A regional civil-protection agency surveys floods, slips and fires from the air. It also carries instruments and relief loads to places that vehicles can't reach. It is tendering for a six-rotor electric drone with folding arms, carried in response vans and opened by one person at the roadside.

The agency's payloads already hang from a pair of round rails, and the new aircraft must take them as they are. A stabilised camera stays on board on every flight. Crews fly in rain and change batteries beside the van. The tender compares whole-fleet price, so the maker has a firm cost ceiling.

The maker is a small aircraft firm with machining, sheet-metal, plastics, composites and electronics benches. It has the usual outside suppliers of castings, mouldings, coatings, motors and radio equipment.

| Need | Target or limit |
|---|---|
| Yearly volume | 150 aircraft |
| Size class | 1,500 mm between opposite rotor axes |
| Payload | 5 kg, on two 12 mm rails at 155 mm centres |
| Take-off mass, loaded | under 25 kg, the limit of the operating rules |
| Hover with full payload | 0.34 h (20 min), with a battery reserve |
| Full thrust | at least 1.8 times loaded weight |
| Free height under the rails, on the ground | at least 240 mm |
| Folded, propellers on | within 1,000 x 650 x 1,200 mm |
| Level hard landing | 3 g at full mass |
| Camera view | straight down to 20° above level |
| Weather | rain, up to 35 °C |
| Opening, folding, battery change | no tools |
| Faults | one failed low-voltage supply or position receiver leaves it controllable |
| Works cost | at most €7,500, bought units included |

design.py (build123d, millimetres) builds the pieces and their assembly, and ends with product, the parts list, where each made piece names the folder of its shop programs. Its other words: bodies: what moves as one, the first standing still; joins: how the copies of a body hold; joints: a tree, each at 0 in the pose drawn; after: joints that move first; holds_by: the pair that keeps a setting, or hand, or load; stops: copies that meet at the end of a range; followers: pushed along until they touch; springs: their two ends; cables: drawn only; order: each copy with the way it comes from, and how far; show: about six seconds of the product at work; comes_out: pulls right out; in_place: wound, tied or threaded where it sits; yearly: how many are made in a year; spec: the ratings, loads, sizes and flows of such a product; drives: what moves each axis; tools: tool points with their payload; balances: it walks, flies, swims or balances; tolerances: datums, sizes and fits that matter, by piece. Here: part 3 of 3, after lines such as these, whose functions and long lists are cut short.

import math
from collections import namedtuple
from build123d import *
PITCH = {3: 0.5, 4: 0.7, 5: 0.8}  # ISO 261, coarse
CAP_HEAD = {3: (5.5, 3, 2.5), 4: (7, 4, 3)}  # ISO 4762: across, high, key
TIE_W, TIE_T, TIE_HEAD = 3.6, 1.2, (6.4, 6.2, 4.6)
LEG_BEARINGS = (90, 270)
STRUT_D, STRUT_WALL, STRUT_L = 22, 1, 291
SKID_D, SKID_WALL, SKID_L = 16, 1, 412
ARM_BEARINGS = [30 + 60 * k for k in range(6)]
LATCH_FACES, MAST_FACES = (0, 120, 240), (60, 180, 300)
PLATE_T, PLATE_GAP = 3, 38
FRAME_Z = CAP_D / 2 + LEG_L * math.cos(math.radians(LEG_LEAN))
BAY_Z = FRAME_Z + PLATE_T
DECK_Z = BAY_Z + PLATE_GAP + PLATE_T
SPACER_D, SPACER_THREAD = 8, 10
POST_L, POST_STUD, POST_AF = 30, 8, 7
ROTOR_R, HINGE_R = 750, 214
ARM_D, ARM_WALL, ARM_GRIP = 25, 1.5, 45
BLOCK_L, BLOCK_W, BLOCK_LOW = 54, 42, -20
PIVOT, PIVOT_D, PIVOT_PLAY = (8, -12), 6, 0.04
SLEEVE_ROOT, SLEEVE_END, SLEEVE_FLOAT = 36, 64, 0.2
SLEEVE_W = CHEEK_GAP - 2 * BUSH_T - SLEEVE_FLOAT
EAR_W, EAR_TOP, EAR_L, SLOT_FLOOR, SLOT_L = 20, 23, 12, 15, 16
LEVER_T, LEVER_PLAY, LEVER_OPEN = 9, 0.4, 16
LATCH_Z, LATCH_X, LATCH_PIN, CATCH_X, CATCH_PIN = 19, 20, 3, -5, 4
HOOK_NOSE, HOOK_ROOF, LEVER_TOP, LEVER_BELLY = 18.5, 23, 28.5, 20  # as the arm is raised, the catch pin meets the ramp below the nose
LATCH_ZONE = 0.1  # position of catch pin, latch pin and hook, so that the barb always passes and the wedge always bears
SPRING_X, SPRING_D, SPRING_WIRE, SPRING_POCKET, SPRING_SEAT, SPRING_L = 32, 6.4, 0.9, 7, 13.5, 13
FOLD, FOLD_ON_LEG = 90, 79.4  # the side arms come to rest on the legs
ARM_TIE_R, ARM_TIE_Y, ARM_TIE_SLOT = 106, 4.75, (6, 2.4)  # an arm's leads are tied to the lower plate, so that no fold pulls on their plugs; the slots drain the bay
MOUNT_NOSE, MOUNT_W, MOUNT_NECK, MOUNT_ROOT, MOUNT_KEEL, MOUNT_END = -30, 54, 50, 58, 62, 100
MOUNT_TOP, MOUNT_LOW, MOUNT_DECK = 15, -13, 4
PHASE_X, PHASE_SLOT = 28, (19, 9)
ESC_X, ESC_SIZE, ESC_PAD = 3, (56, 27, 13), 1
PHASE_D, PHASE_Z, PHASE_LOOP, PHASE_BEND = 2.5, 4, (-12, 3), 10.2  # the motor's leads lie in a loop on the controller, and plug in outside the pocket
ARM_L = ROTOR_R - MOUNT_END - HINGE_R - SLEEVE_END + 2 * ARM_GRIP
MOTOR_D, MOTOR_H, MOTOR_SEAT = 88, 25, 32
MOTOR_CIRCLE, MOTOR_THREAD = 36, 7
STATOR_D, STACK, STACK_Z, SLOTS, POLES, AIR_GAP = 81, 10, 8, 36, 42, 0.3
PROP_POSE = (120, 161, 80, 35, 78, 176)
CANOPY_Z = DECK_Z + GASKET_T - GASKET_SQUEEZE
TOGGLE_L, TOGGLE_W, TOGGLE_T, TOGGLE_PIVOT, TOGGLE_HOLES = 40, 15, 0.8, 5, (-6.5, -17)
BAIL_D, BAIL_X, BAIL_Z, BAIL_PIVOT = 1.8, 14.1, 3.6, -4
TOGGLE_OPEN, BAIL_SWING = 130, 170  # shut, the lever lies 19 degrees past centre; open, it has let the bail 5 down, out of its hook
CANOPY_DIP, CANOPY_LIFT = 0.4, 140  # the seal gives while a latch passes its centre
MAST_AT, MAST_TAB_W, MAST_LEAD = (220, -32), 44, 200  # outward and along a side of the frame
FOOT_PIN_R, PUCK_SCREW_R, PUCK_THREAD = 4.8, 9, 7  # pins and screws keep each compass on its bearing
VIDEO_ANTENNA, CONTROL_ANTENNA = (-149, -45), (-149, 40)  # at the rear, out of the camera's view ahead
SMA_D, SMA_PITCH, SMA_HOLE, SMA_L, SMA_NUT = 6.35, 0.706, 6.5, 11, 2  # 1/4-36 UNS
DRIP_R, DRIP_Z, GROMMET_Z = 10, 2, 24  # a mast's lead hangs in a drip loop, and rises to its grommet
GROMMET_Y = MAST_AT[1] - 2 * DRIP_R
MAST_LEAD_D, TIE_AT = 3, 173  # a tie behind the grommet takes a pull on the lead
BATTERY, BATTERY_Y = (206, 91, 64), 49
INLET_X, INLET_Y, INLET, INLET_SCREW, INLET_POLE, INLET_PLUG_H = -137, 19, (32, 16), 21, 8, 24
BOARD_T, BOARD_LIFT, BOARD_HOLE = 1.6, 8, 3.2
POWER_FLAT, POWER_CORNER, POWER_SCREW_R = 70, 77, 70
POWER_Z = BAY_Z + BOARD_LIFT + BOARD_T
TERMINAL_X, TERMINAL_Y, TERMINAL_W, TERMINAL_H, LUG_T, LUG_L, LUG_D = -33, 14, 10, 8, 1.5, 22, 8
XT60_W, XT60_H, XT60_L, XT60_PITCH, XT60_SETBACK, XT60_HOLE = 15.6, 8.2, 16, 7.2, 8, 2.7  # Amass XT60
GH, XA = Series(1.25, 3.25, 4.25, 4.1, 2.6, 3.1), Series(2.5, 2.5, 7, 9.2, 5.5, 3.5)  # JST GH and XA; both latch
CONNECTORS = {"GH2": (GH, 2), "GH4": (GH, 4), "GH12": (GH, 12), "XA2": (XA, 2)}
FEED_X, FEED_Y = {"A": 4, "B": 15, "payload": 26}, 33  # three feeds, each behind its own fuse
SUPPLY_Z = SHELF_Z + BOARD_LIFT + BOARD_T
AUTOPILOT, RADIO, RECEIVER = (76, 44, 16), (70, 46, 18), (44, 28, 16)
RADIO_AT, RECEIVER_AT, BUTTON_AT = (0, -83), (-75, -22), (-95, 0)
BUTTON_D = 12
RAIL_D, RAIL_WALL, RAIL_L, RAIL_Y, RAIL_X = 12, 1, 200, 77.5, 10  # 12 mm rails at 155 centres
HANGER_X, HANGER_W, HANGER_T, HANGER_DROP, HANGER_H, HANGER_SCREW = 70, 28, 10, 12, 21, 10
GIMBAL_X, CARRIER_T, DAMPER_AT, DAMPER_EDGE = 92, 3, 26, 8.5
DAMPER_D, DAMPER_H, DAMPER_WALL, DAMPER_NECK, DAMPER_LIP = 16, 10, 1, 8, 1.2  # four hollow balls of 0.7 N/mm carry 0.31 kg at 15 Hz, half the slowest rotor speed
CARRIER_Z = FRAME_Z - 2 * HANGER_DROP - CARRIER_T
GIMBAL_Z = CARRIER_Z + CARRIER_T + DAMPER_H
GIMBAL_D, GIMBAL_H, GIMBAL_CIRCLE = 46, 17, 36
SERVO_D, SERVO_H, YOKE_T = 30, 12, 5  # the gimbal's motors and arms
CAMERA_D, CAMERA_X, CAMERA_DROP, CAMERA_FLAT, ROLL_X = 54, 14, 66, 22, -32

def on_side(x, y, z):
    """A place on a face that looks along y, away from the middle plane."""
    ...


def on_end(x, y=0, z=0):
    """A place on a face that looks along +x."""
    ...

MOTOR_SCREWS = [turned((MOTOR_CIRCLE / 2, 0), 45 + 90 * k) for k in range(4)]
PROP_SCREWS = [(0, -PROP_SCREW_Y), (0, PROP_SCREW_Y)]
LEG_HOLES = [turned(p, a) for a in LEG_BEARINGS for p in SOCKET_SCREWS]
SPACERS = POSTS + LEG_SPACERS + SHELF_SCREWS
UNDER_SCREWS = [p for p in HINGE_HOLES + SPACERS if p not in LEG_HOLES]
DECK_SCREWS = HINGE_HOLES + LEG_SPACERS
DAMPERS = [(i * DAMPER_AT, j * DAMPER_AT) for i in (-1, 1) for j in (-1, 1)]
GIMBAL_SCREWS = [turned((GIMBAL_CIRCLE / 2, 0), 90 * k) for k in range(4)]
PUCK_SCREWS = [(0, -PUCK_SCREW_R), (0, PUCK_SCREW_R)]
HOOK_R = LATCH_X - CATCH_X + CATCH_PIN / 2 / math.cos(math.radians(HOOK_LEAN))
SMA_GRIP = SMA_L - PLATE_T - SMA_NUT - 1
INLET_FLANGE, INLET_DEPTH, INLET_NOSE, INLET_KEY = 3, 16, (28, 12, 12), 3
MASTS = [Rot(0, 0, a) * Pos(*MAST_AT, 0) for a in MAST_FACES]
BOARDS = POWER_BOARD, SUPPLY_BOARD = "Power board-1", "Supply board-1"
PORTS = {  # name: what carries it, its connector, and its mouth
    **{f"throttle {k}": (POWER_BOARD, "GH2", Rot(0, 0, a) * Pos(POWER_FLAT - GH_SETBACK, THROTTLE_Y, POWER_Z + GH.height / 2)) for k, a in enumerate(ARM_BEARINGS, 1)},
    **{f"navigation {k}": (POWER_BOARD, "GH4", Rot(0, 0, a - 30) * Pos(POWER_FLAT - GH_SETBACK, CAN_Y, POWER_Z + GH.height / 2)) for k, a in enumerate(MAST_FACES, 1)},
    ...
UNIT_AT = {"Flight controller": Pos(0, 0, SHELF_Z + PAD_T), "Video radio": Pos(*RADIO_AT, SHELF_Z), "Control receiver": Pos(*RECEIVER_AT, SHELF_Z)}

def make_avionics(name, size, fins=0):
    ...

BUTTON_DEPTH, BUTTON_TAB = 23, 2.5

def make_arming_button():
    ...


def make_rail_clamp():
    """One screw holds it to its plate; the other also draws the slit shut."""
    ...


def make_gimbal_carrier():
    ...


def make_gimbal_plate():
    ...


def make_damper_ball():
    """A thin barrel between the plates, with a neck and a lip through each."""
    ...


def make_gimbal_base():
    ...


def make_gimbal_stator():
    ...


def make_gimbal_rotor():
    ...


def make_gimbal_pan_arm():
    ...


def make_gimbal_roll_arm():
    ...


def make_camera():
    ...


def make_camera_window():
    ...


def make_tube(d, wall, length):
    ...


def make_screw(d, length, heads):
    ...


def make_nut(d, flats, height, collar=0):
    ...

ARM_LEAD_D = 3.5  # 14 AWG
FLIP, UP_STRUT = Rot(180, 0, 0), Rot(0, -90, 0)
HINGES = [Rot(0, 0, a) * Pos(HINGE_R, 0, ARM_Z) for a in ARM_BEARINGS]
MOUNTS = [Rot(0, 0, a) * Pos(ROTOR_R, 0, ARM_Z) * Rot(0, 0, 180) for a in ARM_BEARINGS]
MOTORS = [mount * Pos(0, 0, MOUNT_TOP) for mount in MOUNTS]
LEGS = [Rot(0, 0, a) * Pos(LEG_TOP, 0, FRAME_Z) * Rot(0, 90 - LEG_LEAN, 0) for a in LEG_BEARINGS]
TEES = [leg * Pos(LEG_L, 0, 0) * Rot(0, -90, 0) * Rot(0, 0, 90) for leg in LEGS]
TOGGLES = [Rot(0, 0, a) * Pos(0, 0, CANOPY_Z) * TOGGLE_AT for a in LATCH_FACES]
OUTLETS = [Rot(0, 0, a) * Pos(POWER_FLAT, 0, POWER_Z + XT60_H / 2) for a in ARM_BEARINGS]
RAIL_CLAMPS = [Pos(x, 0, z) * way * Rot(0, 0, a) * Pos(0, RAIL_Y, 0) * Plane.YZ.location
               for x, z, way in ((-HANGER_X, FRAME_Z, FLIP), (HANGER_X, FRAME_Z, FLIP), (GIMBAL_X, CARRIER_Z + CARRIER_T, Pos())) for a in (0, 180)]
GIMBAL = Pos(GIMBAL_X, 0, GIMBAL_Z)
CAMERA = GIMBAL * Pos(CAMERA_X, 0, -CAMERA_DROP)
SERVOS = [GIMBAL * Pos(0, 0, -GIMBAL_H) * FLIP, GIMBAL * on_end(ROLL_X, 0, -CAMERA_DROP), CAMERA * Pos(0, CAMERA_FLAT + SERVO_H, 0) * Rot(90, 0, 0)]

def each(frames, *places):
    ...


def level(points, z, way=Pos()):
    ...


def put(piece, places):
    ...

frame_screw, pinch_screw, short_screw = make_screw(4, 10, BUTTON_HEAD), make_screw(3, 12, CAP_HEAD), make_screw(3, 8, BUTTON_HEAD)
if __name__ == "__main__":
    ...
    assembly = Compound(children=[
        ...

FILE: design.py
        UNIT_AT["Video radio"] * make_avionics("Video radio", RADIO, 12),  # Video radio-1
        UNIT_AT["Control receiver"] * make_avionics("Control receiver", RECEIVER),  # Control receiver-1
        Pos(*BUTTON_AT, FRAME_Z) * FLIP * make_arming_button(),  # Arming button-1
        Pos(*BUTTON_AT, BAY_Z) * make_nut(BUTTON_D, 14, 3),  # Button nut-1

        *put(make_tube(RAIL_D, RAIL_WALL, RAIL_L), [on_end(RAIL_X - RAIL_L / 2, side * RAIL_Y, FRAME_Z - HANGER_DROP) for side in (-1, 1)]),  # Payload rail
        *put(make_rail_clamp(), RAIL_CLAMPS),  # Rail clamp
        *put(make_screw(3, 10, CAP_HEAD), each(RAIL_CLAMPS, on_side(-HANGER_SCREW, -PLATE_T, 0))),  # Hanger screw, thread lock
        *put(make_screw(3, 22, CAP_HEAD), each(RAIL_CLAMPS, on_side(HANGER_SCREW, -PLATE_T, 0))),  # Rail screw, thread lock
        Pos(GIMBAL_X, 0, CARRIER_Z) * make_gimbal_carrier(),  # Gimbal carrier-1
        *put(make_damper_ball(), each([GIMBAL], *level(DAMPERS, -DAMPER_H / 2))),  # Damper ball
        GIMBAL * make_gimbal_plate(),  # Gimbal plate-1
        *put(short_screw, each([GIMBAL], *level(GIMBAL_SCREWS, CARRIER_T))),  # Gimbal screw, thread lock
        GIMBAL * make_gimbal_base(),  # Gimbal base-1
        *put(make_gimbal_stator(), SERVOS),  # Gimbal stator
        *put(make_gimbal_rotor(), SERVOS),  # Gimbal rotor
        GIMBAL * Pos(0, 0, -GIMBAL_H - SERVO_H) * make_gimbal_pan_arm(),  # Gimbal pan arm-1
        SERVOS[1] * Pos(0, 0, SERVO_H) * Rot(0, 0, -90) * FLIP * make_gimbal_roll_arm(),  # Gimbal roll arm-1
        CAMERA * make_camera(),  # Camera-1
        CAMERA * on_end(CAMERA_FLAT - 1) * make_camera_window(),  # Camera window-1
    ])


# ======================================================================== Product

ARMS, LATCHES = range(1, 7), range(1, 4)
UP, DOWN, FORE = [0, 0, 1], [0, 0, -1], [1, 0, 0]
LAMINATE = "phenolic laminate"
ALLOY, HARD_ALLOY, ANODISED, CARBON = "aluminium 6061-T6", "aluminium 7075-T6", "black anodised", "#202022 plastic"
MOTOR = "brushless outrunner motor 8110, 100 KV, 44.4 V, 1100 W, sensorless"
GIMBAL_UNIT = "three-axis camera gimbal, each axis a brushless servo motor with magnetic encoder, 12 V 8 W"
TOGGLE = "toggle latch 40 x 15, wire bail, zinc steel, 200 N"
BUTTON = "sealed arming push button M12 x 0.75 with nut, momentary, 2 A"
BLIND_RIVET = "blind rivet 3.2 x 6, dome, aluminium, grip 1.5 to 3.5"  # set wet with sealant, which parts it from the carbon
WHIP = "whip antenna 1.4 GHz, SMA"


def copies(name, count, group=1):
    """The names of the group-th count copies of a piece."""
    return [f"{name}-{(group - 1) * count + k + 1}" for k in range(count)]


def screws(name, count, group=1):
    return copies(f"{name} screw, thread lock", count, group)


def numbered(k, *names):
    return [f"{name}-{k}" for name in names]


def spot(frame, x=0, y=0, z=0):
    return list((frame * Pos(x, y, z)).position)


def way(frame, x=0, y=0, z=0):
    return list((frame * Pos(x, y, z)).position - frame.position)


def thread(d, start, end, male=False, pitch=None):
    return {"male": male, "d": d, "pitch": pitch or PITCH[d], "from": list(start), "to": list(end)}


def upright_threads(d, points, start, end, **more):
    return [thread(d, (x, y, start), (x, y, end), **more) for x, y in points]


def made(folder, material, finish):
    return {"folder": folder, "material": material, "finish": finish}


def bought(name, material, finish, grams, **more):
    return {"bought": name, "material": material, "finish": finish, "grams": grams, **more}


def black(name):
    return {"bought": name, "material": "stainless steel 304", "finish": "blackened steel"}


def carbon_tube(d, wall, length, work="cut to length"):
    grams = round(math.pi * (d - wall) * wall * length * 1.55e-3)
    return bought(f"carbon fibre tube {d} x {d - 2 * wall:g} x {length}, roll-wrapped, {work}", "carbon fibre", CARBON, grams)


def step(names, direction=None, travel=30):
    return {"put": names, "from": direction, "travel": travel} if direction else {"put": names}


def port_copy(name, half):
    """The plug or socket at a port."""
    kind = PORTS[name][1]
    alike = [n for n, (host, each_kind, mouth) in PORTS.items() if each_kind == kind and (half == "plug" or host in BOARDS)]
    return f"{kind} {half}-{alike.index(name) + 1}"


def ports_of(board):
    return [name for name, (host, kind, mouth) in PORTS.items() if host == board]


def plug_in(names):
    return [step([port_copy(name, "plug")], way(PORTS[name][2], 1), 8) for name in names]


def tail(name):
    """Where the lead leaves a signal plug."""
    host, kind, mouth = PORTS[name]
    return spot(mouth, CONNECTORS[kind][0].outside)


def route(corners, radius, body="frame"):
    """Points and directions of a cable along straight lines with round bends."""
    points = [Vector(*corner) for corner in corners]
    ways = [(b - a).normalized() for a, b in zip(points, points[1:])]
    through = [(points[0], ways[0])]
    for corner, before, after in zip(points[1:], ways, ways[1:]):
        reach = radius * math.tan(math.radians(before.get_angle(after)) / 2)
        through += [(corner - before * reach, before), (corner + after * reach, after)]
    through.append((points[-1], ways[-1]))
    return [[body, list(p), list(d)] for k, (p, d) in enumerate(through) if k == 0 or (p - through[k - 1][0]).length > 0.2]


def cable(d, colour, through):
    return {"d": d, "finish": f"{colour} rubber", "through": through}


def waves(crests, heading, body="frame"):
    """Points and directions of a cable that swings in S-bends from crest to crest."""
    points, ahead = [Vector(*crest) for crest in crests], Vector(*heading)
    through = [(points[0], ahead)]
    for a, b in zip(points, points[1:]):
        chord = (b - a).normalized()
        through += [((a + b) / 2, chord * 2 * chord.dot(ahead) - ahead), (b, ahead)]
    return [[body, list(p), list(d)] for p, d in through]


BAY_SLACK = [(-81, 14), (-BLOCK_L, -4)]  # a wave behind the tie stores 26 mm of lead, of which a fold draws 21
TUBE_SLACK = [(SLEEVE_END, 0), *[(92 + 33 * k, 6.5 * (-1) ** k) for k in range(11)], (450, 0)]  # 35 mm more let the controller out of its pocket


def arm_cables(k):
    """Supply and throttle side by side from the power board, under their tie and through hinge and tube."""
    hinge, mount, arm = HINGES[k - 1], MOUNTS[k - 1], f"arm {k}"
    out, back = way(hinge, 1), ESC_X + ESC_SIZE[0] / 2
    leads = [(ARM_LEAD_D, "red", spot(OUTLETS[k - 1], XT60_L, XT60_PITCH / 2), 3), (ARM_LEAD_D, "black", spot(OUTLETS[k - 1], XT60_L, -XT60_PITCH / 2), -0.7),
             (2, "white", tail(f"throttle {k}"), -3.7)]
    cables = []
    for d, colour, start, y in leads:
        bay = [start, spot(hinge, ARM_TIE_R - HINGE_R, y, BLOCK_LOW + ARM_LEAD_D / 2), *[spot(hinge, x, y, z) for x, z in BAY_SLACK]]
        cables.append(cable(d, colour, [*waves(bay, out), ["frame", spot(hinge, -10, y), out], [arm, spot(hinge, 14, y), out],
                                        *waves([spot(hinge, x, y, z) for x, z in TUBE_SLACK], out, arm),
                                        [arm, spot(mount, MOUNT_ROOT, -y), out], [arm, spot(mount, back, -y, -4), out]]))
    return cables


def phase_cables(k):
    """The motor's flying leads, 90 long: down through the mount, and round a loop to their plug."""
    mount, arm, (x, y), bend = MOUNTS[k - 1], f"arm {k}", PHASE_LOOP, 3.1 * PHASE_D
    cables = []
    for side in (-1, 0, 1):
        r, start = PHASE_BEND + side * (PHASE_D + 0.1), 5 * side
        down = [[arm, spot(mount, PHASE_X, start, z), DOWN] for z in (MOUNT_TOP, PHASE_Z + bend)]
        along = waves([spot(mount, PHASE_X - bend, start, PHASE_Z), spot(mount, x, y + r, PHASE_Z)], way(mount, -1), arm)
        loop = [[arm, spot(mount, x - r, y, PHASE_Z), way(mount, y=-1)], [arm, spot(mount, x, y - r, PHASE_Z), way(mount, 1)]]
        cables.append(cable(PHASE_D, "black", down + along + loop))
    return cables


def mast_cable(k):
    """Down through the deck's tab, round the drip loop, and in through the panel."""
    face, mouth, z = Rot(0, 0, MAST_FACES[k - 1]), PORTS[f"navigation {k}"][2], BAY_Z + GROMMET_Z
    corners = [(MAST_AT[1], BAY_Z + DRIP_Z), (GROMMET_Y, BAY_Z + DRIP_Z), (GROMMET_Y, z)]
    inside = [spot(face, TIE_AT - 2 * TIE_W, GROMMET_Y, z), spot(face, 112, -26, POWER_Z + GH.height / 2)]
    drop = route([tail(f"receiver {k}"), *[spot(face, MAST_LEAD, *corner) for corner in corners], inside[0]], DRIP_R)
    return cable(MAST_LEAD_D, "black", drop + waves(inside, way(face, -1))[1:] + [["frame", tail(f"navigation {k}"), way(mouth, -1)]])


def elbow(d, colour, start, end, axis):
    """A lead with one square bend, which leaves start along the given axis."""
    corner = [end[i] if i == axis else start[i] for i in range(3)]
    return cable(d, colour, route([start, corner, end], 3.4 * d))


def centre_cables():
    plug_top, lug_z, deck = DECK_Z + INLET_FLANGE + INLET_PLUG_H, POWER_Z + TERMINAL_H + LUG_D / 2 + 0.3, SUPPLY_Z + GH.height / 2
    near, far, cups, cables = INLET_X + INLET_POLE, INLET_X - INLET_POLE, DECK_Z - INLET_DEPTH, []
    sag = cups - INLET_Y  # the main leads and the link hang in loops under the sockets
    for side, main, link in ((1, "red", "black"), (-1, "black", "red")):
        y = side * INLET_Y
        cables += [elbow(6, main, (-BATTERY[0] / 2, y, plug_top + 24), (near, y, plug_top), 0), elbow(6, link, (-BATTERY[0] / 2, y, plug_top + 40), (far, y, plug_top), 0)]
        rise = waves([(near + INLET_Y, y, sag), (-POWER_CORNER, side * TERMINAL_Y, lug_z), (TERMINAL_X - LUG_L, side * TERMINAL_Y, lug_z)], FORE)
        cables.append(cable(6, main, [["frame", [near, y, cups], DOWN], *rise]))
    cables.append(cable(6, "blue", route([(far, INLET_Y, cups), (far, INLET_Y, sag), (far, -INLET_Y, sag), (far, -INLET_Y, cups)], INLET_Y)))
    cables += [elbow(4, "grey", tail("loom"), tail("hub"), 0), *[elbow(3, "red", tail(f"feed {name} in"), tail(f"feed {name} out"), 1) for name in FEED_X]]
    pairs = (("rail A out", "rail A in"), ("rail B out", "rail B in"), ("telemetry", "data"))
    cables += [cable(3, "grey", waves([tail(a), tail(b)], [0, -1, 0])) for a, b in pairs]
    a, b = tail("control out"), tail("control in")
    cables.append(cable(3, "grey", route([a, (a[0], a[1] - 14, deck), (b[0], a[1] - 14, deck), b], 12)))
    cables += [elbow(1.2, "yellow", spot(PORTS["arming"][2], GH.outside, -y / 4), (BUTTON_AT[0], y, FRAME_Z + BUTTON_DEPTH), 0) for y in (-BUTTON_TAB, BUTTON_TAB)]
    a, b, x = tail("radio power out"), tail("radio power in"), GIMBAL_X + 14
    cables.append(cable(3, "red", route([a, (x, *a[1:]), (x, *b[1:]), b], 12)))
    for name, colour, y in (("gimbal power", "red", 1.8), ("video", "blue", -1.8)):
        a = tail(name)
        cables.append(cable(3, colour, route([a, (GIMBAL_X, *a[1:]), (GIMBAL_X, y, deck), (GIMBAL_X, y, GIMBAL_Z)], 10)))
    y = RADIO_AT[1] - 19
    cables.append(cable(2, "black", route([(-RADIO[0] / 2, y, deck), (-110, y, deck), (*VIDEO_ANTENNA, deck), (*VIDEO_ANTENNA, BAY_Z + 10)], 9)))
    x, y = RECEIVER_AT[0] - RECEIVER[0] / 2, RECEIVER_AT[1]
    around = [(x - 15, y, deck), (x - 15, CONTROL_ANTENNA[1], deck)]  # between the arming leads and the battery plugs
    cables.append(cable(2, "black", route([(x, y, deck), *around, (*CONTROL_ANTENNA, deck), (*CONTROL_ANTENNA, BAY_Z + 10)], 8)))
    return cables


def stator_parts(k):
    return numbered(k, "Motor base", "Motor stator", "Motor winding") + copies("Motor bearing outer ring", 2, k)


def rotor_parts(k):
    return numbered(k, "Motor shaft", "Motor bell", "Motor rotor magnets", "Motor circlip") + copies("Motor bearing inner ring", 2, k)


def propeller(k):
    return f"Propeller {'CCW' if k % 2 else 'CW'}-{(k + 1) // 2}"


def root_bush(k):
    return f"Cable bush-{len(ARMS) + k}"

LEG_UNDER = {ARM_BEARINGS.index(a) + 1: n for n, a in enumerate(LEG_BEARINGS, 1)}


def rivet(k, clamp):
    return numbered(k + len(ARMS) * ("sleeve", "mount", "tee").index(clamp), "Blind rivet body", "Blind rivet mandrel")


def bumper(k):
    return [f"Arm bumper-{LEG_UNDER[k]}"] if k in LEG_UNDER else []


def arm_bodies(k):
    pieces = numbered(k, "Root sleeve", "Latch pin", "Latch spring", "Arm tube", "Motor mount", "Cable bush", "Mount cover", "Thermal pad", "Speed controller", "Phase plug")
    fasteners = rivet(k, "sleeve") + rivet(k, "mount") + screws("Sleeve", 2, k) + screws("Mount", 3, k) + screws("Cover", 4, k) + screws("Motor", 4, k)
    return {f"arm {k}": pieces + [root_bush(k)] + bumper(k) + stator_parts(k) + fasteners,
            f"latch {k}": [f"Latch lever-{k}"],
            f"rotor {k}": rotor_parts(k) + [propeller(k), f"Hub saddle-{k}"] + screws("Hub", 2, k)}


def fold_range(k):
    # A side arm stops on its leg; with the strut pulled from its socket it folds as far as the others
    return FOLD_ON_LEG if k in LEG_UNDER else FOLD


def ready_to_fold(k):
    """The propeller is turned along the arm, and the latch is pressed."""
    turn = (ARM_BEARINGS[k - 1] - PROP_POSE[k - 1] + 90) % 180 - 90
    return {f"rotor {k}": turn if k % 2 else -turn, f"latch {k}": LEVER_OPEN}


def arm_joints(k):
    hinge = HINGES[k - 1]
    return [{"name": f"fold {k}", "type": "hinge", "on": "frame", "moves": f"arm {k}", "at": spot(hinge, PIVOT[0], 0, PIVOT[1]), "axis": way(hinge, y=1),
             "range": [0, fold_range(k)], "after": ready_to_fold(k), "holds_by": numbered(k, "Latch lever", "Catch pin"), "lifted": True},
            {"name": f"latch {k}", "type": "hinge", "on": f"arm {k}", "moves": f"latch {k}", "at": spot(hinge, LATCH_X, 0, LATCH_Z), "axis": way(hinge, y=1), "range": [0, LEVER_OPEN]},
            {"name": f"rotor {k}", "type": "hinge", "on": f"arm {k}", "moves": f"rotor {k}", "at": spot(MOTORS[k - 1], z=STACK_Z), "axis": UP if k % 2 else DOWN}]


def arm_stops(k):
    butt, lever = numbered(k, "Root sleeve", "Hinge block"), numbered(k, "Latch lever", "Root sleeve")
    folded = {"at": FOLD_ON_LEG, "between": [*bumper(k), f"Skid tee-{LEG_UNDER[k]}"]} if k in LEG_UNDER else {"at": FOLD, "between": butt}
    return [{"joint": f"fold {k}", "at": 0, "between": butt}, {"joint": f"fold {k}", **folded},
            {"joint": f"latch {k}", "at": 0, "between": numbered(k, "Latch lever", "Catch pin")}, {"joint": f"latch {k}", "at": LEVER_OPEN, "between": lever}]


def arm_joins(k):
    pairs = [("Catch pin", "Hinge block", "press"), ("Latch pin", "Root sleeve", "press"), ("Arm tube", "Root sleeve", "clamp"), ("Arm tube", "Motor mount", "clamp"),
             ("Phase plug", "Speed controller", "press"),
             ("Thermal pad", "Mount cover", "glue"), ("Speed controller", "Thermal pad", "glue"), ("Cable bush", "Motor mount", "glue")]  # the pad sticks by itself
    bushes = [[bush, f"Hinge block-{k}", "press"] for bush in copies("Hinge bush", 2, k)] + [[root_bush(k), f"Root sleeve-{k}", "glue"]]
    return [[*numbered(k, a, b), how] for a, b, how in pairs] + bushes + [[sleeve, f"Arm tube-{k}", "glue"] for sleeve in bumper(k)]


def block_steps(k):
    hinge = HINGES[k - 1]
    bushes = [{"put": [bush], "path": [way(hinge, y=8 * side), way(hinge, 30)]} for bush, side in zip(copies("Hinge bush", 2, k), (1, -1))]
    return [{"group": f"hinge {k}", "steps": [step([f"Hinge block-{k}"]), *bushes, step([f"Catch pin-{k}"], way(hinge, y=1), 35)]}, step([f"@hinge {k}"], UP, 50)]


def arm_steps(k):
    hinge, mount = HINGES[k - 1], MOUNTS[k - 1]
    out, left, right = way(hinge, 1), way(hinge, y=1), way(mount, y=1)
    arm = [step([f"Root sleeve-{k}"]), step([root_bush(k)], way(hinge, -1)), step([f"Arm tube-{k}"], out, 50), step(rivet(k, "sleeve"), left, 15),
           step(screws("Sleeve", 2, k), left), *[step([sleeve], out, 200) for sleeve in bumper(k)],
           {"group": f"mount {k}", "steps": [step([f"Motor mount-{k}"]), step([f"Cable bush-{k}"], way(mount, 1), 60)]},
           step([f"@mount {k}"], out, 50), step(rivet(k, "mount"), right, 15), step(screws("Mount", 3, k), right),
           step(stator_parts(k) + rotor_parts(k), UP), step(screws("Motor", 4, k), DOWN, 40),
           # The controller's leads are drawn through the arm with their plugs on, and the motor is plugged in below the open pocket
           {"group": f"controller {k}", "steps": [step([f"Mount cover-{k}"]), step([f"Thermal pad-{k}"], UP), step([f"Speed controller-{k}"], UP),
                                                  step([f"Phase plug-{k}"], way(mount, -1), 10)]},
           step([f"@controller {k}"], DOWN), step(screws("Cover", 4, k), DOWN)]
    latch = [step([f"Latch spring-{k}"], UP), {"put": [f"Latch lever-{k}"], "path": [way(hinge, -0.25), [0, 0, 30]]}, step([f"Latch pin-{k}"], left)]
    return [{"group": f"boom {k}", "steps": arm}, step([f"@boom {k}"], out), step([f"Hinge pin-{k}"], left, 56),
            step([f"Hinge washer-{k}"], right, 15), step([f"Hinge locknut-{k}"], right, 15), *latch]


def leg_steps(k):
    leg, tee = LEGS[k - 1], TEES[k - 1]
    caps = [step([cap], way(tee, side)) for cap, side in zip(copies("Skid cap", 2, k), (-1, 1))]
    return [{"group": f"leg {k}", "steps": [step([f"Skid tee-{k}"]), step([f"Skid-{k}"], way(tee, 1), 240), *caps, step([f"Leg strut-{k}"], way(tee, z=1)),
                                            step(rivet(k, "tee"), way(tee, y=1), 15), step(screws("Tee", 1, k), way(tee, y=1))]},
            step([f"@leg {k}"], way(leg, 1), 50), step([f"Cross screw-{k}"], way(leg, y=1), 40), step([f"Cross locknut-{k}"], way(leg, y=-1), 15),
            step(screws("Strut", 2, k), way(leg, y=1))]


def mast_steps(k):
    """Built head down; the joints are bonded and pinned."""
    dowel, foot_pin, head_pin = copies("Mast pin", 3, k)
    across = way(MASTS[k - 1], y=1)
    return [{"group": f"mast {k}", "steps": [step([f"GNSS receiver-{k}"]), step([f"Mast head-{k}"], DOWN), step(copies("Receiver screw, nylon patch", 2, k), DOWN), step([f"Mast-{k}"], DOWN),
                                             step([head_pin], across, 15), step([f"Mast foot-{k}"], DOWN), step([foot_pin], across, 15), step([dowel], DOWN, 15)]},
            step([f"@mast {k}"], UP), step(screws("Mast", 1, k), DOWN)]


def toggle_steps(k):
    toggle = TOGGLES[k - 1]
    return [step([f"Latch packer-{k}"], way(toggle, z=1)), step(numbered(k, "Toggle latch base", "Toggle latch lever", "Toggle latch bail"), way(toggle, z=1)),
            step(copies("Rivet washer", 2, k), way(toggle, z=-1)), step(copies("Canopy rivet", 2, k), way(toggle, z=-1))]


def toggle_joints(k):
    toggle = TOGGLES[k - 1]
    return [{"name": f"toggle {k}", "type": "hinge", "on": "canopy", "moves": f"toggle {k}", "at": spot(toggle, z=TOGGLE_PIVOT), "axis": way(toggle, y=1), "range": [0, TOGGLE_OPEN], "after": {"canopy": -CANOPY_DIP},
             "holds_by": numbered(k, "Toggle latch bail", "Latch keeper")},
            {"name": f"bail {k}", "type": "hinge", "on": f"toggle {k}", "moves": f"bail {k}", "at": spot(toggle, BAIL_PIVOT, 0, BAIL_Z), "axis": way(toggle, y=-1),
             "range": [0, BAIL_SWING]}]


HOOD = ["Canopy-1", *copies("Latch packer", 3), *copies("Toggle latch base", 3), *copies("Rivet washer", 6), *copies("Canopy rivet", 6)]
POWER_PARTS = copies("Power terminal", 2) + copies("XT60 socket", 6) + [port_copy(name, "socket") for name in ports_of(POWER_BOARD)]
SUPPLY_PARTS = [port_copy(name, "socket") for name in ports_of(SUPPLY_BOARD)]
PAN, ROLL, TILT = (["Gimbal rotor-1", "Gimbal pan arm-1", "Gimbal stator-2"], ["Gimbal rotor-2", "Gimbal roll arm-1", "Gimbal stator-3"],
                   ["Gimbal rotor-3", "Camera-1", "Camera window-1"])
AXIS = [(0, 0)]


def rotors_at(turns):
    return {f"rotor {k}": 360 * turns for k in ARMS}


product = {
    "name": "Industrial hexacopter drone with folding arms, 1500 mm wheelbase",
    "yearly": 150,
    "pieces": {
        "Lower plate": made("lower_plate", LAMINATE, CARBON),
        "Upper plate": made("upper_plate", LAMINATE, CARBON),
        "Side panel": made("side_panel", LAMINATE, CARBON),
        "Mast panel": made("mast_panel", LAMINATE, CARBON),
        "Battery tray": made("battery_tray", LAMINATE, CARBON),
        "Gimbal carrier": made("gimbal_carrier", LAMINATE, CARBON),
        "Gimbal plate": made("gimbal_plate", LAMINATE, CARBON),
        "Frame spacer": made("frame_spacer", ALLOY, ANODISED),
        "Hinge block": made("hinge_block", ALLOY, ANODISED),
        "Hinge pin": made("hinge_pin", "alloy steel 42CrMo4", "nickel"),
        "Root sleeve": made("root_sleeve", ALLOY, ANODISED),
        "Latch lever": made("latch_lever", HARD_ALLOY, ANODISED),
        "Latch spring": made("latch_spring", "stainless steel 304", "stainless steel"),
        "Motor mount": made("motor_mount", ALLOY, ANODISED),
        "Mount cover": made("mount_cover", "aluminium 5052-H32", ANODISED),
        "Hub saddle": made("hub_saddle", ALLOY, "aluminium"),
        "Leg socket": made("leg_socket", ALLOY, ANODISED),
        "Skid tee": made("skid_tee", ALLOY, ANODISED),
        "Skid cap": made("skid_cap", "rubber EPDM", "black rubber"),
        "Canopy": made("canopy", "ASA", "#151517 plastic"),
        "Canopy gasket": made("canopy_gasket", "foam", "black rubber"),
        "Latch keeper": made("latch_keeper", "stainless steel 304", "stainless steel"),
        "Latch packer": made("latch_packer", "PA12", "black plastic"),
        "Avionics shelf": made("avionics_shelf", "aluminium 5052-H32", ANODISED),
        "Mast foot": made("mast_foot", ALLOY, ANODISED),
        "Mast": made("mast", HARD_ALLOY, "aluminium"),
        "Mast head": made("mast_head", ALLOY, ANODISED),
        "Battery stop": made("battery_stop", "PA12", "black plastic"),
        "Battery pad": made("battery_pad", "foam", "dark grey rubber"),
        "Autopilot pad": made("autopilot_pad", "foam", "dark grey rubber"),
        "Rail clamp": made("rail_clamp", ALLOY, ANODISED),
        "Power board": made("power_board", "FR4", "green plastic"),
        "Supply board": made("supply_board", "FR4", "green plastic"),

        "Arm tube": carbon_tube(ARM_D, ARM_WALL, ARM_L, "cut and drilled"),
        "Leg strut": carbon_tube(STRUT_D, STRUT_WALL, STRUT_L, "cut and drilled"),
        "Skid": carbon_tube(SKID_D, SKID_WALL, SKID_L),
        "Payload rail": carbon_tube(RAIL_D, RAIL_WALL, RAIL_L),
        "Motor base": bought(MOTOR, "aluminium", ANODISED, 38, threads=upright_threads(4, MOTOR_SCREWS, 0, MOTOR_THREAD)),
        "Motor stator": bought(MOTOR, "electrical steel", "steel", 92),
        "Motor winding": bought(MOTOR, "copper", "copper", 65),
        "Motor bearing outer ring": bought(MOTOR, "bearing steel", "steel", 5),
        "Motor bearing inner ring": bought(MOTOR, "bearing steel", "steel", 2.5),
        "Motor shaft": bought(MOTOR, "aluminium", "aluminium", 19, threads=upright_threads(4, PROP_SCREWS, MOTOR_SEAT, MOTOR_SEAT - MOTOR_THREAD)),
        "Motor circlip": bought(MOTOR, "spring steel", "blackened steel", 0.7),
        "Motor bell": bought(MOTOR, "aluminium", ANODISED, 34),
        "Motor rotor magnets": bought(MOTOR, "neodymium magnet", "nickel", 38),
        "Propeller CCW": bought("carbon propeller 28 x 9.2 inch with winglets, CCW", "carbon fibre", CARBON, 100),
        "Propeller CW": bought("carbon propeller 28 x 9.2 inch with winglets, CW", "carbon fibre", CARBON, 100),
        "Speed controller": bought("brushless speed controller (ESC) 14S 60 V 60 A, 100 V switches, potted, with MR30 socket and plugged leads in a braided sleeve",
                                   "aluminium", "dark grey paint", 55),
        "Phase plug": bought("connector Amass MR30-M, 30 A", "PA6", "yellow plastic", 1.2),
        "Thermal pad": bought("adhesive thermal pad 56 x 27 x 1", "acrylic foam", "light blue plastic", 3),
        "Battery": bought("lithium polymer battery 6S 22.2 V 22 Ah 25C, 206 x 91 x 64, with protection and thermistor", "lithium polymer", "#30405c plastic", 2600),
        "Battery strap": bought("hook-and-loop battery strap 20 x 400", "fabric", "red fabric", 7),
        "Battery socket": bought("anti-spark battery socket, panel mount, 2 x 8 mm, 150 A", "PA6", "yellow plastic", 28),
        "Battery plug": bought("anti-spark battery plug, 2 x 8 mm, 150 A", "PA6", "yellow plastic", 30),
        "Power terminal": bought("board screw terminal M5, 180 A", "brass", "tin", 5, threads=upright_threads(5, AXIS, TERMINAL_H, 0)),
        "Cable lug": bought("bare ring terminal 10 mm2, M5", "copper", "tin", 4),
        "XT60 socket": bought("connector Amass XT60PW-F, 60 A", "PA6", "yellow plastic", 4),
        "XT60 plug": bought("connector Amass XT60-M, 60 A", "PA6", "yellow plastic", 4),
        **{f"{kind} {half}": bought(f"connector JST {kind[:2]} {half}, {ways} ways, latching, {rating}", "PA6", "white plastic", round(0.05 * series.pitch * ways, 2))
           for kind, (series, ways) in CONNECTORS.items() for rating in ["1 A" if series is GH else "250 V 3 A"] for half in ("socket", "plug")},
        "Flight controller": bought("flight controller with two IMUs, barometer and two supply inputs, 5 V 3 W", "aluminium", "#d86a1c paint", 80),
        "Video radio": bought("video and data radio, air unit, 12 V 8 W", "aluminium", "dark grey paint", 95),
        "Control receiver": bought("radio control receiver with failsafe, 5 V 0.5 W", "ABS", "black plastic", 20),
        "GNSS receiver": bought("GNSS receiver with compass, CAN, 5 V 0.5 W, two brass inserts M3", "ASA", "#18181a plastic", 40, threads=upright_threads(3, PUCK_SCREWS, 0, PUCK_THREAD)),
        "Antenna socket": bought("SMA bulkhead socket with coaxial lead", "brass", "gold", 4, threads=upright_threads(SMA_D, AXIS, 0, -SMA_L, male=True, pitch=SMA_PITCH)),
        "Antenna nut": bought("SMA panel nut 1/4-36", "brass", "nickel", 0.5, threads=upright_threads(SMA_D, AXIS, 0, SMA_NUT, pitch=SMA_PITCH)),
        "Video antenna base": bought(WHIP, "PC", "#3a2a2c plastic", 10, threads=upright_threads(SMA_D, AXIS, 0, SMA_GRIP, pitch=SMA_PITCH)),
        "Video antenna rod": bought(WHIP, "PC", "#ece2dc plastic", 12),
        "Control antenna": bought("whip antenna 2.4 GHz, SMA", "PC", "black plastic", 9, threads=upright_threads(SMA_D, AXIS, 0, SMA_GRIP, pitch=SMA_PITCH)),
        "Arming button": bought(BUTTON, "stainless steel 304", "stainless steel", 6, threads=upright_threads(BUTTON_D, AXIS, 0, -12, male=True, pitch=0.75)),
        "Button nut": bought(BUTTON, "nickel brass", "nickel", 1.1, threads=upright_threads(BUTTON_D, AXIS, 0, 3, pitch=0.75)),
        "Gimbal base": bought(GIMBAL_UNIT, "aluminium", ANODISED, 40, threads=upright_threads(3, GIMBAL_SCREWS, 0, -6)),
        "Gimbal stator": bought(GIMBAL_UNIT, "electrical steel", "dark grey paint", 22),
        "Gimbal rotor": bought(GIMBAL_UNIT, "steel", ANODISED, 16),
        "Gimbal pan arm": bought(GIMBAL_UNIT, "aluminium", ANODISED, 18),
        "Gimbal roll arm": bought(GIMBAL_UNIT, "aluminium", ANODISED, 18),
        "Camera": bought(GIMBAL_UNIT, "aluminium", "#3a383e paint", 95),
        "Camera window": bought(GIMBAL_UNIT, "glass", "clear", 2),
        "Damper ball": bought("hollow silicone gimbal damper ball 16 x 10, for 8 mm holes, 100 g, 0.7 N/mm", "silicone, 30 shore a", "black rubber", 0.8, flexible=True),
        "Toggle latch base": bought(TOGGLE, "zinc steel", "zinc steel", 1.8),
        "Toggle latch lever": bought(TOGGLE, "zinc steel", "zinc steel", 2.5),
        "Toggle latch bail": bought(TOGGLE, "zinc steel", "zinc steel", 1.1),
        "Hinge bush": bought("flanged composite bush 6 x 8 x 6, flange 12", "mild steel strip with sintered bronze and PTFE lining", "tin-plated steel", 1.45),
        "Cable bush": bought("rubber cable bush 21 x 19 x 9", "rubber EPDM", "black rubber", 0.65),
        "Arm bumper": bought("rubber sleeve 28 x 25 x 40", "rubber EPDM", "black rubber", 5.8),
        "Panel grommet": bought("rubber grommet for a 12 mm hole, 12 x 8, 2 mm panel", "rubber EPDM", "black rubber", 0.95, flexible=True),
        "Plate grommet": bought("rubber grommet for a 12 mm hole, 12 x 8, 3 mm panel", "rubber EPDM", "black rubber", 1, flexible=True),
        **dict.fromkeys(("Cable tie", "Arm cable tie"), bought("cable tie 3.6 x 100", "PA6", "black plastic", 0.3)),
        "Tray post": bought("male-female hexagon standoff M4 x 30 + 8, 7 across flats, stainless", "stainless steel 304", "stainless steel", 8,
                            threads=upright_threads(4, AXIS, 0, -POST_STUD, male=True) + upright_threads(4, AXIS, POST_L, POST_L - SPACER_THREAD)),
        "Board spacer": bought("aluminium round spacer M3 x 8, threaded, outside 6", "aluminium", "aluminium", 0.5, threads=upright_threads(3, AXIS, 0, BOARD_LIFT)),
        "Catch pin": bought("hardened dowel pin 4 x 20, ISO 8734 C1", "stainless steel 420, hardened", "stainless steel", 1.9),
        "Latch pin": bought("hardened dowel pin 3 x 20, ISO 8734 C1", "stainless steel 420, hardened", "stainless steel", 1.1),
        "Mast pin": bought("slotted spring pin ISO 8752 1.5 x 8, heavy duty, stainless", "stainless spring steel 301", "stainless steel", 0.066, flexible=True),
        "Blind rivet body": bought(BLIND_RIVET, "aluminium AlMg3.5", ANODISED, 0.16, set=True),
        "Blind rivet mandrel": bought(BLIND_RIVET, "mild steel", "zinc steel", 0.18),
        "Canopy rivet": {"bought": "RIVET 2.5x7.3"},
        "Rivet washer": black("ISO7089 M2.5"),
        "Hinge washer": black("ISO7089 M5"),
        "Hinge locknut": black("ISO7040 M5"),
        "Keeper locknut": black("ISO10511 M3"),
        "Cross locknut": black("ISO10511 M4"),
        "Inlet locknut": black("ISO10511 M3"),
        "Keeper screw": black("ISO7380 M3x10"),
        "Inlet screw": black("ISO4762 M3x12"),
        "Cross screw": black("ISO4762 M4x35"),
        "Receiver screw, nylon patch": black("ISO7380 M3x8"),  # liquid thread lock would crack the receiver's case
        "Stop screw": black("TAPPING 2.9x13"),
        **{f"{use} screw, thread lock": black(size) for size, uses in {
            "ISO7380 M3x6": ("Spacer", "Board"), "ISO7380 M3x8": ("Cover", "Gimbal"), "ISO7380 M3x5": ("Post",),
            "ISO7380 M4x10": ("Floor", "Deck", "Shelf", "Mast", "Tray"), "ISO7380 M4x16": ("Hub",), "ISO7380 M5x8": ("Terminal",),
            "ISO4762 M3x10": ("Hanger",), "ISO4762 M3x12": ("Sleeve", "Mount", "Strut", "Tee"), "ISO4762 M3x22": ("Rail",),
            "ISO4762 M4x10": ("Motor",), "ISO4762 M4x20": ("Leg",)}.items() for use in uses},
    },
    "bodies": {"frame": ["Lower plate-1"], **{name: body for k in ARMS for name, body in arm_bodies(k).items()},
               "canopy": HOOD, **{f"{name} {k}": [f"Toggle latch {part}-{k}"] for k in LATCHES for name, part in (("toggle", "lever"), ("bail", "bail"))},
               "pan arm": PAN, "roll arm": ROLL, "camera": TILT},
    "joins": [
        *[join for k in ARMS for join in arm_joins(k)],
        *[[*numbered(k, a, b), how] for k in (1, 2) for a, b, how in (("Leg strut", "Leg socket", "clamp"), ("Leg strut", "Skid tee", "glue"), ("Skid", "Skid tee", "glue"))],
        *[[cap, f"Skid-{k}", "press"] for k in (1, 2) for cap in copies("Skid cap", 2, k)],
        *[[pad, "Battery tray-1", "glue"] for pad in copies("Battery pad", 2)],
        *[[strap, f"Battery-{k}", "tie"] for k in (1, 2) for strap in copies("Battery strap", 2, k)],  # closed by hook and loop
        *[[*numbered(k, a, b), how] for k in (1, 2, 3) for a, b, how in (("Mast", "Mast foot", "glue"), ("Mast", "Mast head", "glue"))],
        *[[pin, f"{part}-{k}", "press"] for k in (1, 2, 3) for pin, part in zip(copies("Mast pin", 3, k), ("Mast foot", "Mast foot", "Mast head"))],
        *[[ball, plate, "snap"] for ball in copies("Damper ball", 4) for plate in numbered(1, "Gimbal carrier", "Gimbal plate")],
        ["Video antenna rod-1", "Video antenna base-1", "glue"],  # one unit, joined by its maker
        *[[clamp, f"Payload rail-{k}", "clamp"] for clamp, k in zip(copies("Rail clamp", 6), (1, 2, 1, 2, 2, 1))],
        ["Canopy gasket-1", "Upper plate-1", "glue"],
        # The avionics sit on double-sided tape, which peels for service
        *[[piece, "Avionics shelf-1", "glue"] for piece in numbered(1, "Autopilot pad", "Video radio", "Control receiver")],
        ["Flight controller-1", "Autopilot pad-1", "glue"],
        # Sockets and terminals are soldered by pins through the board, which are left undrawn
        *[[part, "Power board-1", "solder"] for part in POWER_PARTS],
        *[[part, "Supply board-1", "solder"] for part in SUPPLY_PARTS],
        # Plugs hold by their sprung contacts, the JST ones by a latch as well, and come out by hand
        *[[*numbered(k, "Battery plug", "Battery socket"), "press"] for k in (1, 2)],
        *[[*numbered(k, "XT60 plug", "XT60 socket"), "press"] for k in ARMS],
        *[[port_copy(name, "plug"), port_copy(name, "socket") if host in BOARDS else host, "press"] for name, (host, kind, mouth) in PORTS.items()],
    ],
    "joints": [
        *[joint for k in ARMS for joint in arm_joints(k)],
        # The keepers stand in the brim's three notches, and centre the canopy within 0.7; it is lifted off for a change of batteries
        {"name": "canopy", "type": "slide", "on": "frame", "moves": "canopy", "at": [0, 0, CANOPY_Z], "axis": UP, "range": [-CANOPY_DIP, CANOPY_LIFT], "comes_out": True,
         "after": {f"toggle {k}": TOGGLE_OPEN for k in LATCHES}, "holds_by": "hand"},
        *[joint for k in LATCHES for joint in toggle_joints(k)],
        {"name": "gimbal pan", "type": "hinge", "on": "frame", "moves": "pan arm", "at": spot(SERVOS[0]), "axis": UP, "range": [-150, 150]},
        {"name": "gimbal roll", "type": "hinge", "on": "pan arm", "moves": "roll arm", "at": spot(SERVOS[1]), "axis": FORE, "range": [-40, 40]},
        {"name": "gimbal tilt", "type": "hinge", "on": "roll arm", "moves": "camera", "at": spot(SERVOS[2]), "axis": [0, -1, 0], "range": [-90, 30]},
    ],
    "stops": [*[stop for k in ARMS for stop in arm_stops(k)],
              *[{"joint": f"toggle {k}", "at": angle, "between": numbered(k, "Toggle latch lever", "Toggle latch base")} for k in LATCHES for angle in (0, TOGGLE_OPEN)]],
    "followers": [{"joint": f"bail {k}", "between": [f"Toggle latch bail-{k}", f"Latch keeper-{k}", "Canopy-1"], "toward": -1} for k in LATCHES],
    "springs": [{"copy": f"Latch spring-{k}", "from": [f"arm {k}", spot(HINGES[k - 1], SPRING_X, 0, SPRING_SEAT)],
                 "to": [f"latch {k}", spot(HINGES[k - 1], SPRING_X, 0, SPRING_SEAT + SPRING_L)]} for k in ARMS],
    "drives": [
        *[{"joint": f"rotor {k}", "by": numbered(k, "Motor stator", "Motor rotor magnets"), "rated": 1.6, "peak": 2.6, "speed": 3200 * 6} for k in ARMS],
        *[{"joint": f"gimbal {axis}", "by": numbered(k, "Gimbal stator", "Gimbal rotor"), "rated": 0.1, "peak": 0.2, "speed": 90} for k, axis in enumerate(("pan", "roll", "tilt"), 1)],
    ],
    "tools": [{"on": f"Payload rail-{k}", "at": [0, side * RAIL_Y, FRAME_Z - HANGER_DROP], "payload_kg": 2.5} for k, side in ((1, -1), (2, 1))],  # 5 kg on the pair
    "balances": True,
    # Rails
    #   44.4 V (50.4 full), 29 A in hover, 45 A with full payload, 130 A peak: two packs in series, through their anti-spark plugs and 10 mm2 leads to the power board.
    #     Either plug cuts every drive. This rail has no fuse that could blow in flight; the packs' own protection opens on a short.
    #     Its suppressors clamp at 87 V; capacitors, converters and the speed controllers' switches are 100 V parts.
    #   44.4 V, 22 A peak an arm: an XT60 outlet and two 14 AWG leads to each 60 A speed controller.
    #   44.4 V, feeds A, B and payload: each has its own fuse on the power board, its own latching lead, and its own diodes and converters on the supply board.
    #   5 V A and 5 V B, 1 A each: from feeds A and B to the flight controller, which runs on either and passes 5 V on to the control receiver.
    #   Two of 12 V, 1 A each and proof against a short: from the payload feed to the video radio, and to the gimbal.
    #   5 V, 0.3 A, behind a fourth fuse: from the power board's own converter to the GNSS receivers and the shunts' amplifier.
    # Loads and inputs
    #   Motors 1 to 6: three flying leads to the arm's controller, which senses the rotor from the idle phase and is set to its hand; a throttle pair from the power board.
    #   Flight controller: a 12-way loom to the power board, with six throttles, CAN, current, voltage and two grounds.
    #   GNSS receivers 1 to 3: a CAN lead each to the power board. Control receiver and video radio: a serial lead each, and a coaxial lead to the antenna.
    #   Heading comes from the compasses of receivers 1 and 3. That of receiver 2 lies beside the packs' leads, and is switched off in the flight controller.
    #   Gimbal motors and encoders: driven inside the unit; a 12 V pair, and a video and command lead to the radio.
    #   Arming button: a pair to the flight controller. It starts nothing: the rotors are started and stopped from the transmitter, and stop when their signal ends.
    # The braided sleeve round each arm's three leads, from the tie into the tube, is left undrawn
    "cables": [*[lead for k in ARMS for lead in arm_cables(k) + phase_cables(k)], *[mast_cable(k) for k in (1, 2, 3)], *centre_cables()],
    "order": [
        step(["Lower plate-1"]), step(["Plate grommet-1"], UP),
        *[s for k in ARMS for s in block_steps(k)],
        step(copies("Frame spacer", len(SPACERS)), UP), step(screws("Floor", len(UNDER_SCREWS)), DOWN),
        step(copies("Leg socket", 2), DOWN), step(screws("Leg", len(LEG_HOLES)), DOWN, 25),
        step(copies("Rail clamp", 4), DOWN), step(screws("Hanger", 4), UP), step(copies("Payload rail", 2), FORE, 200), step(screws("Rail", 4), UP),
        step(copies("Antenna socket", 2), UP), step(copies("Antenna nut", 2), DOWN), step(["Arming button-1"], DOWN), step(["Button nut-1"], UP),  # nuts with thread lock
        step(copies("Board spacer", 4), UP), step(screws("Spacer", 4), DOWN),
        {"group": "power", "steps": [step(["Power board-1"]), step(POWER_PARTS, UP)]}, step(["@power"], UP, 50), step(screws("Board", 4), UP),
        *[s for k in ARMS for s in arm_steps(k)],
        *[step([f"XT60 plug-{k}"], way(OUTLETS[k - 1], 1), 12) for k in ARMS], {"put": copies("Arm cable tie", 6), "in_place": "tied"},
        step(copies("Side panel", 3) + copies("Mast panel", 3), UP, 50),
        *[step([f"Panel grommet-{k}"], way(Rot(0, 0, a), 1), 15) for k, a in enumerate(MAST_FACES, 1)],
        # The masts' leads go out through the grommets with their plugs on
        *plug_in(ports_of(POWER_BOARD)), {"put": copies("Cable tie", 3), "in_place": "tied"},
        {"group": "deck", "steps": [
            step(["Upper plate-1"]), step(copies("Plate grommet", 6)[1:], UP),
            step(copies("Battery socket", 2), UP), step(copies("Inlet screw", 4), UP), step(copies("Inlet locknut", 4), DOWN)]},
        step(["@deck"], UP, 60), step(screws("Deck", len(DECK_SCREWS)), UP),
        step(copies("Cable lug", 2), UP), step(screws("Terminal", 2), UP),  # through the hatch
        step(copies("Tray post", 4), UP), step(["Canopy gasket-1"], UP),
        {"group": "shelf", "steps": [step(["Avionics shelf-1"]), step(copies("Board spacer", 4, 2), UP), step(screws("Post", 4), DOWN)]},
        step(["@shelf"], UP, 50), step(screws("Shelf", 4), UP),
        {"group": "supply", "steps": [step(["Supply board-1"]), step(SUPPLY_PARTS, UP)]}, step(["@supply"], UP), step(screws("Board", 4, 2), UP),
        step(numbered(1, "Autopilot pad", "Video radio", "Control receiver"), UP), step(["Flight controller-1"], UP),
        *[s for k in (1, 2, 3) for s in mast_steps(k)],
        *plug_in([name for name in PORTS if name not in ports_of(POWER_BOARD)]),
        *leg_steps(1), *leg_steps(2),
        {"group": "payload", "steps": [
            step(["Gimbal carrier-1"]), step(copies("Rail clamp", 2, 3), UP), step(screws("Hanger", 2, 3), DOWN),
            step(copies("Damper ball", 4), UP), step(["Gimbal plate-1"], UP),
            step(["Gimbal base-1", "Gimbal stator-1", *PAN, *ROLL, *TILT], DOWN), step(screws("Gimbal", 4), UP)]},
        {"put": ["@payload"], "path": [[30, 0, 0], [0, 0, -60]]}, step(screws("Rail", 2, 3), DOWN),
        step(["Video antenna base-1", "Video antenna rod-1"], DOWN), step(["Control antenna-1"], DOWN),
        {"group": "tray", "steps": [step(["Battery tray-1"]), step(copies("Battery stop", 2), UP), step(copies("Stop screw", 4), DOWN), step(copies("Battery pad", 2), UP)]},
        step(["@tray"], UP), step(screws("Tray", 4), UP),
        step(copies("Battery", 2), UP), {"put": copies("Battery strap", 4), "in_place": "threaded"}, step(copies("Battery plug", 2), UP),
        step(copies("Latch keeper", 3), UP), step(copies("Keeper screw", 6), UP, 15), step(copies("Keeper locknut", 6), DOWN, 15),  # a shim under a keeper eases its draw
        {"group": "hood", "steps": [step(["Canopy-1"]), *[s for k in LATCHES for s in toggle_steps(k)]]}, step(["@hood"], UP, 130),
        step([propeller(k) for k in ARMS], UP), step(copies("Hub saddle", 6), UP), step(screws("Hub", 12), UP),
    ],
    "show": [
        {"move": {joint: value for k in ARMS for joint, value in ready_to_fold(k).items()}, "seconds": 0.4},
        {"move": {f"fold {k}": fold_range(k) for k in ARMS}, "seconds": 1},
        {"move": {f"fold {k}": 0 for k in ARMS}, "seconds": 1},
        {"move": {f"latch {k}": 0 for k in ARMS}, "seconds": 0.3},
        {"move": {**rotors_at(3), "gimbal pan": -100, "gimbal tilt": -30}, "seconds": 1.2, "steady": True},
        {"move": {**rotors_at(6), "gimbal pan": 60, "gimbal roll": 25, "gimbal tilt": -85}, "seconds": 1.2, "steady": True},
        {"move": {**rotors_at(9), "gimbal pan": 0, "gimbal roll": 0, "gimbal tilt": 0}, "seconds": 1.2, "steady": True},
    ],
    "tolerances": {  # the chain that sets how far the latch drops: butt face to catch pin, butt face to latch pin, and latch pin to hook
        "Hinge block": {"general": "ISO 2768-mK", "datums": [[-EAR_L, 0, BLOCK_LOW], [0, EAR_W / 2 - 1, LATCH_Z], [-BLOCK_L / 2, BLOCK_W / 2, 0]],
                        "features": [{"at": [CATCH_X, side * (EAR_W / 2 - 1), LATCH_Z], "size": "H7", "position": LATCH_ZONE} for side in (-1, 1)]},
        "Root sleeve": {"general": "ISO 2768-mK", "datums": [[0, EAR_W / 2 - 1, LATCH_Z], [PIVOT[0], 0, PIVOT[1]], [LATCH_X, SLEEVE_W / 2, 0]],
                        "features": [{"at": [LATCH_X, EAR_W / 2 - 1, LATCH_Z], "size": "H7", "position": LATCH_ZONE}]},
        "Latch lever": {"general": "ISO 2768-mK", "datums": [[0, LEVER_T / 2, LEVER_TOP - 1], [LATCH_X, 0, LATCH_Z], [LATCH_X, 0, LEVER_TOP]],
                        "features": [{"at": [LATCH_X - HOOK_R, 0, LATCH_Z], "position": LATCH_ZONE}]},
    },
    "spec": {
        "grams": 14700,
        # In hover with the full 5 kg: 32 N, 2240 rpm and 1.2 N m a rotor. With the gimbal alone it takes 1300 W; 3200 rpm is full throttle, 66 N and 2.4 N m a rotor
        "volts": 44.4, "watts": 2000, "run_hours": 0.34, "rpm": 3200, "use": "outdoor",
        "loads": [{"on": "Motor mount-1", "newtons": 66, "way": UP, "at": spot(MOTORS[0])}],
    },
}
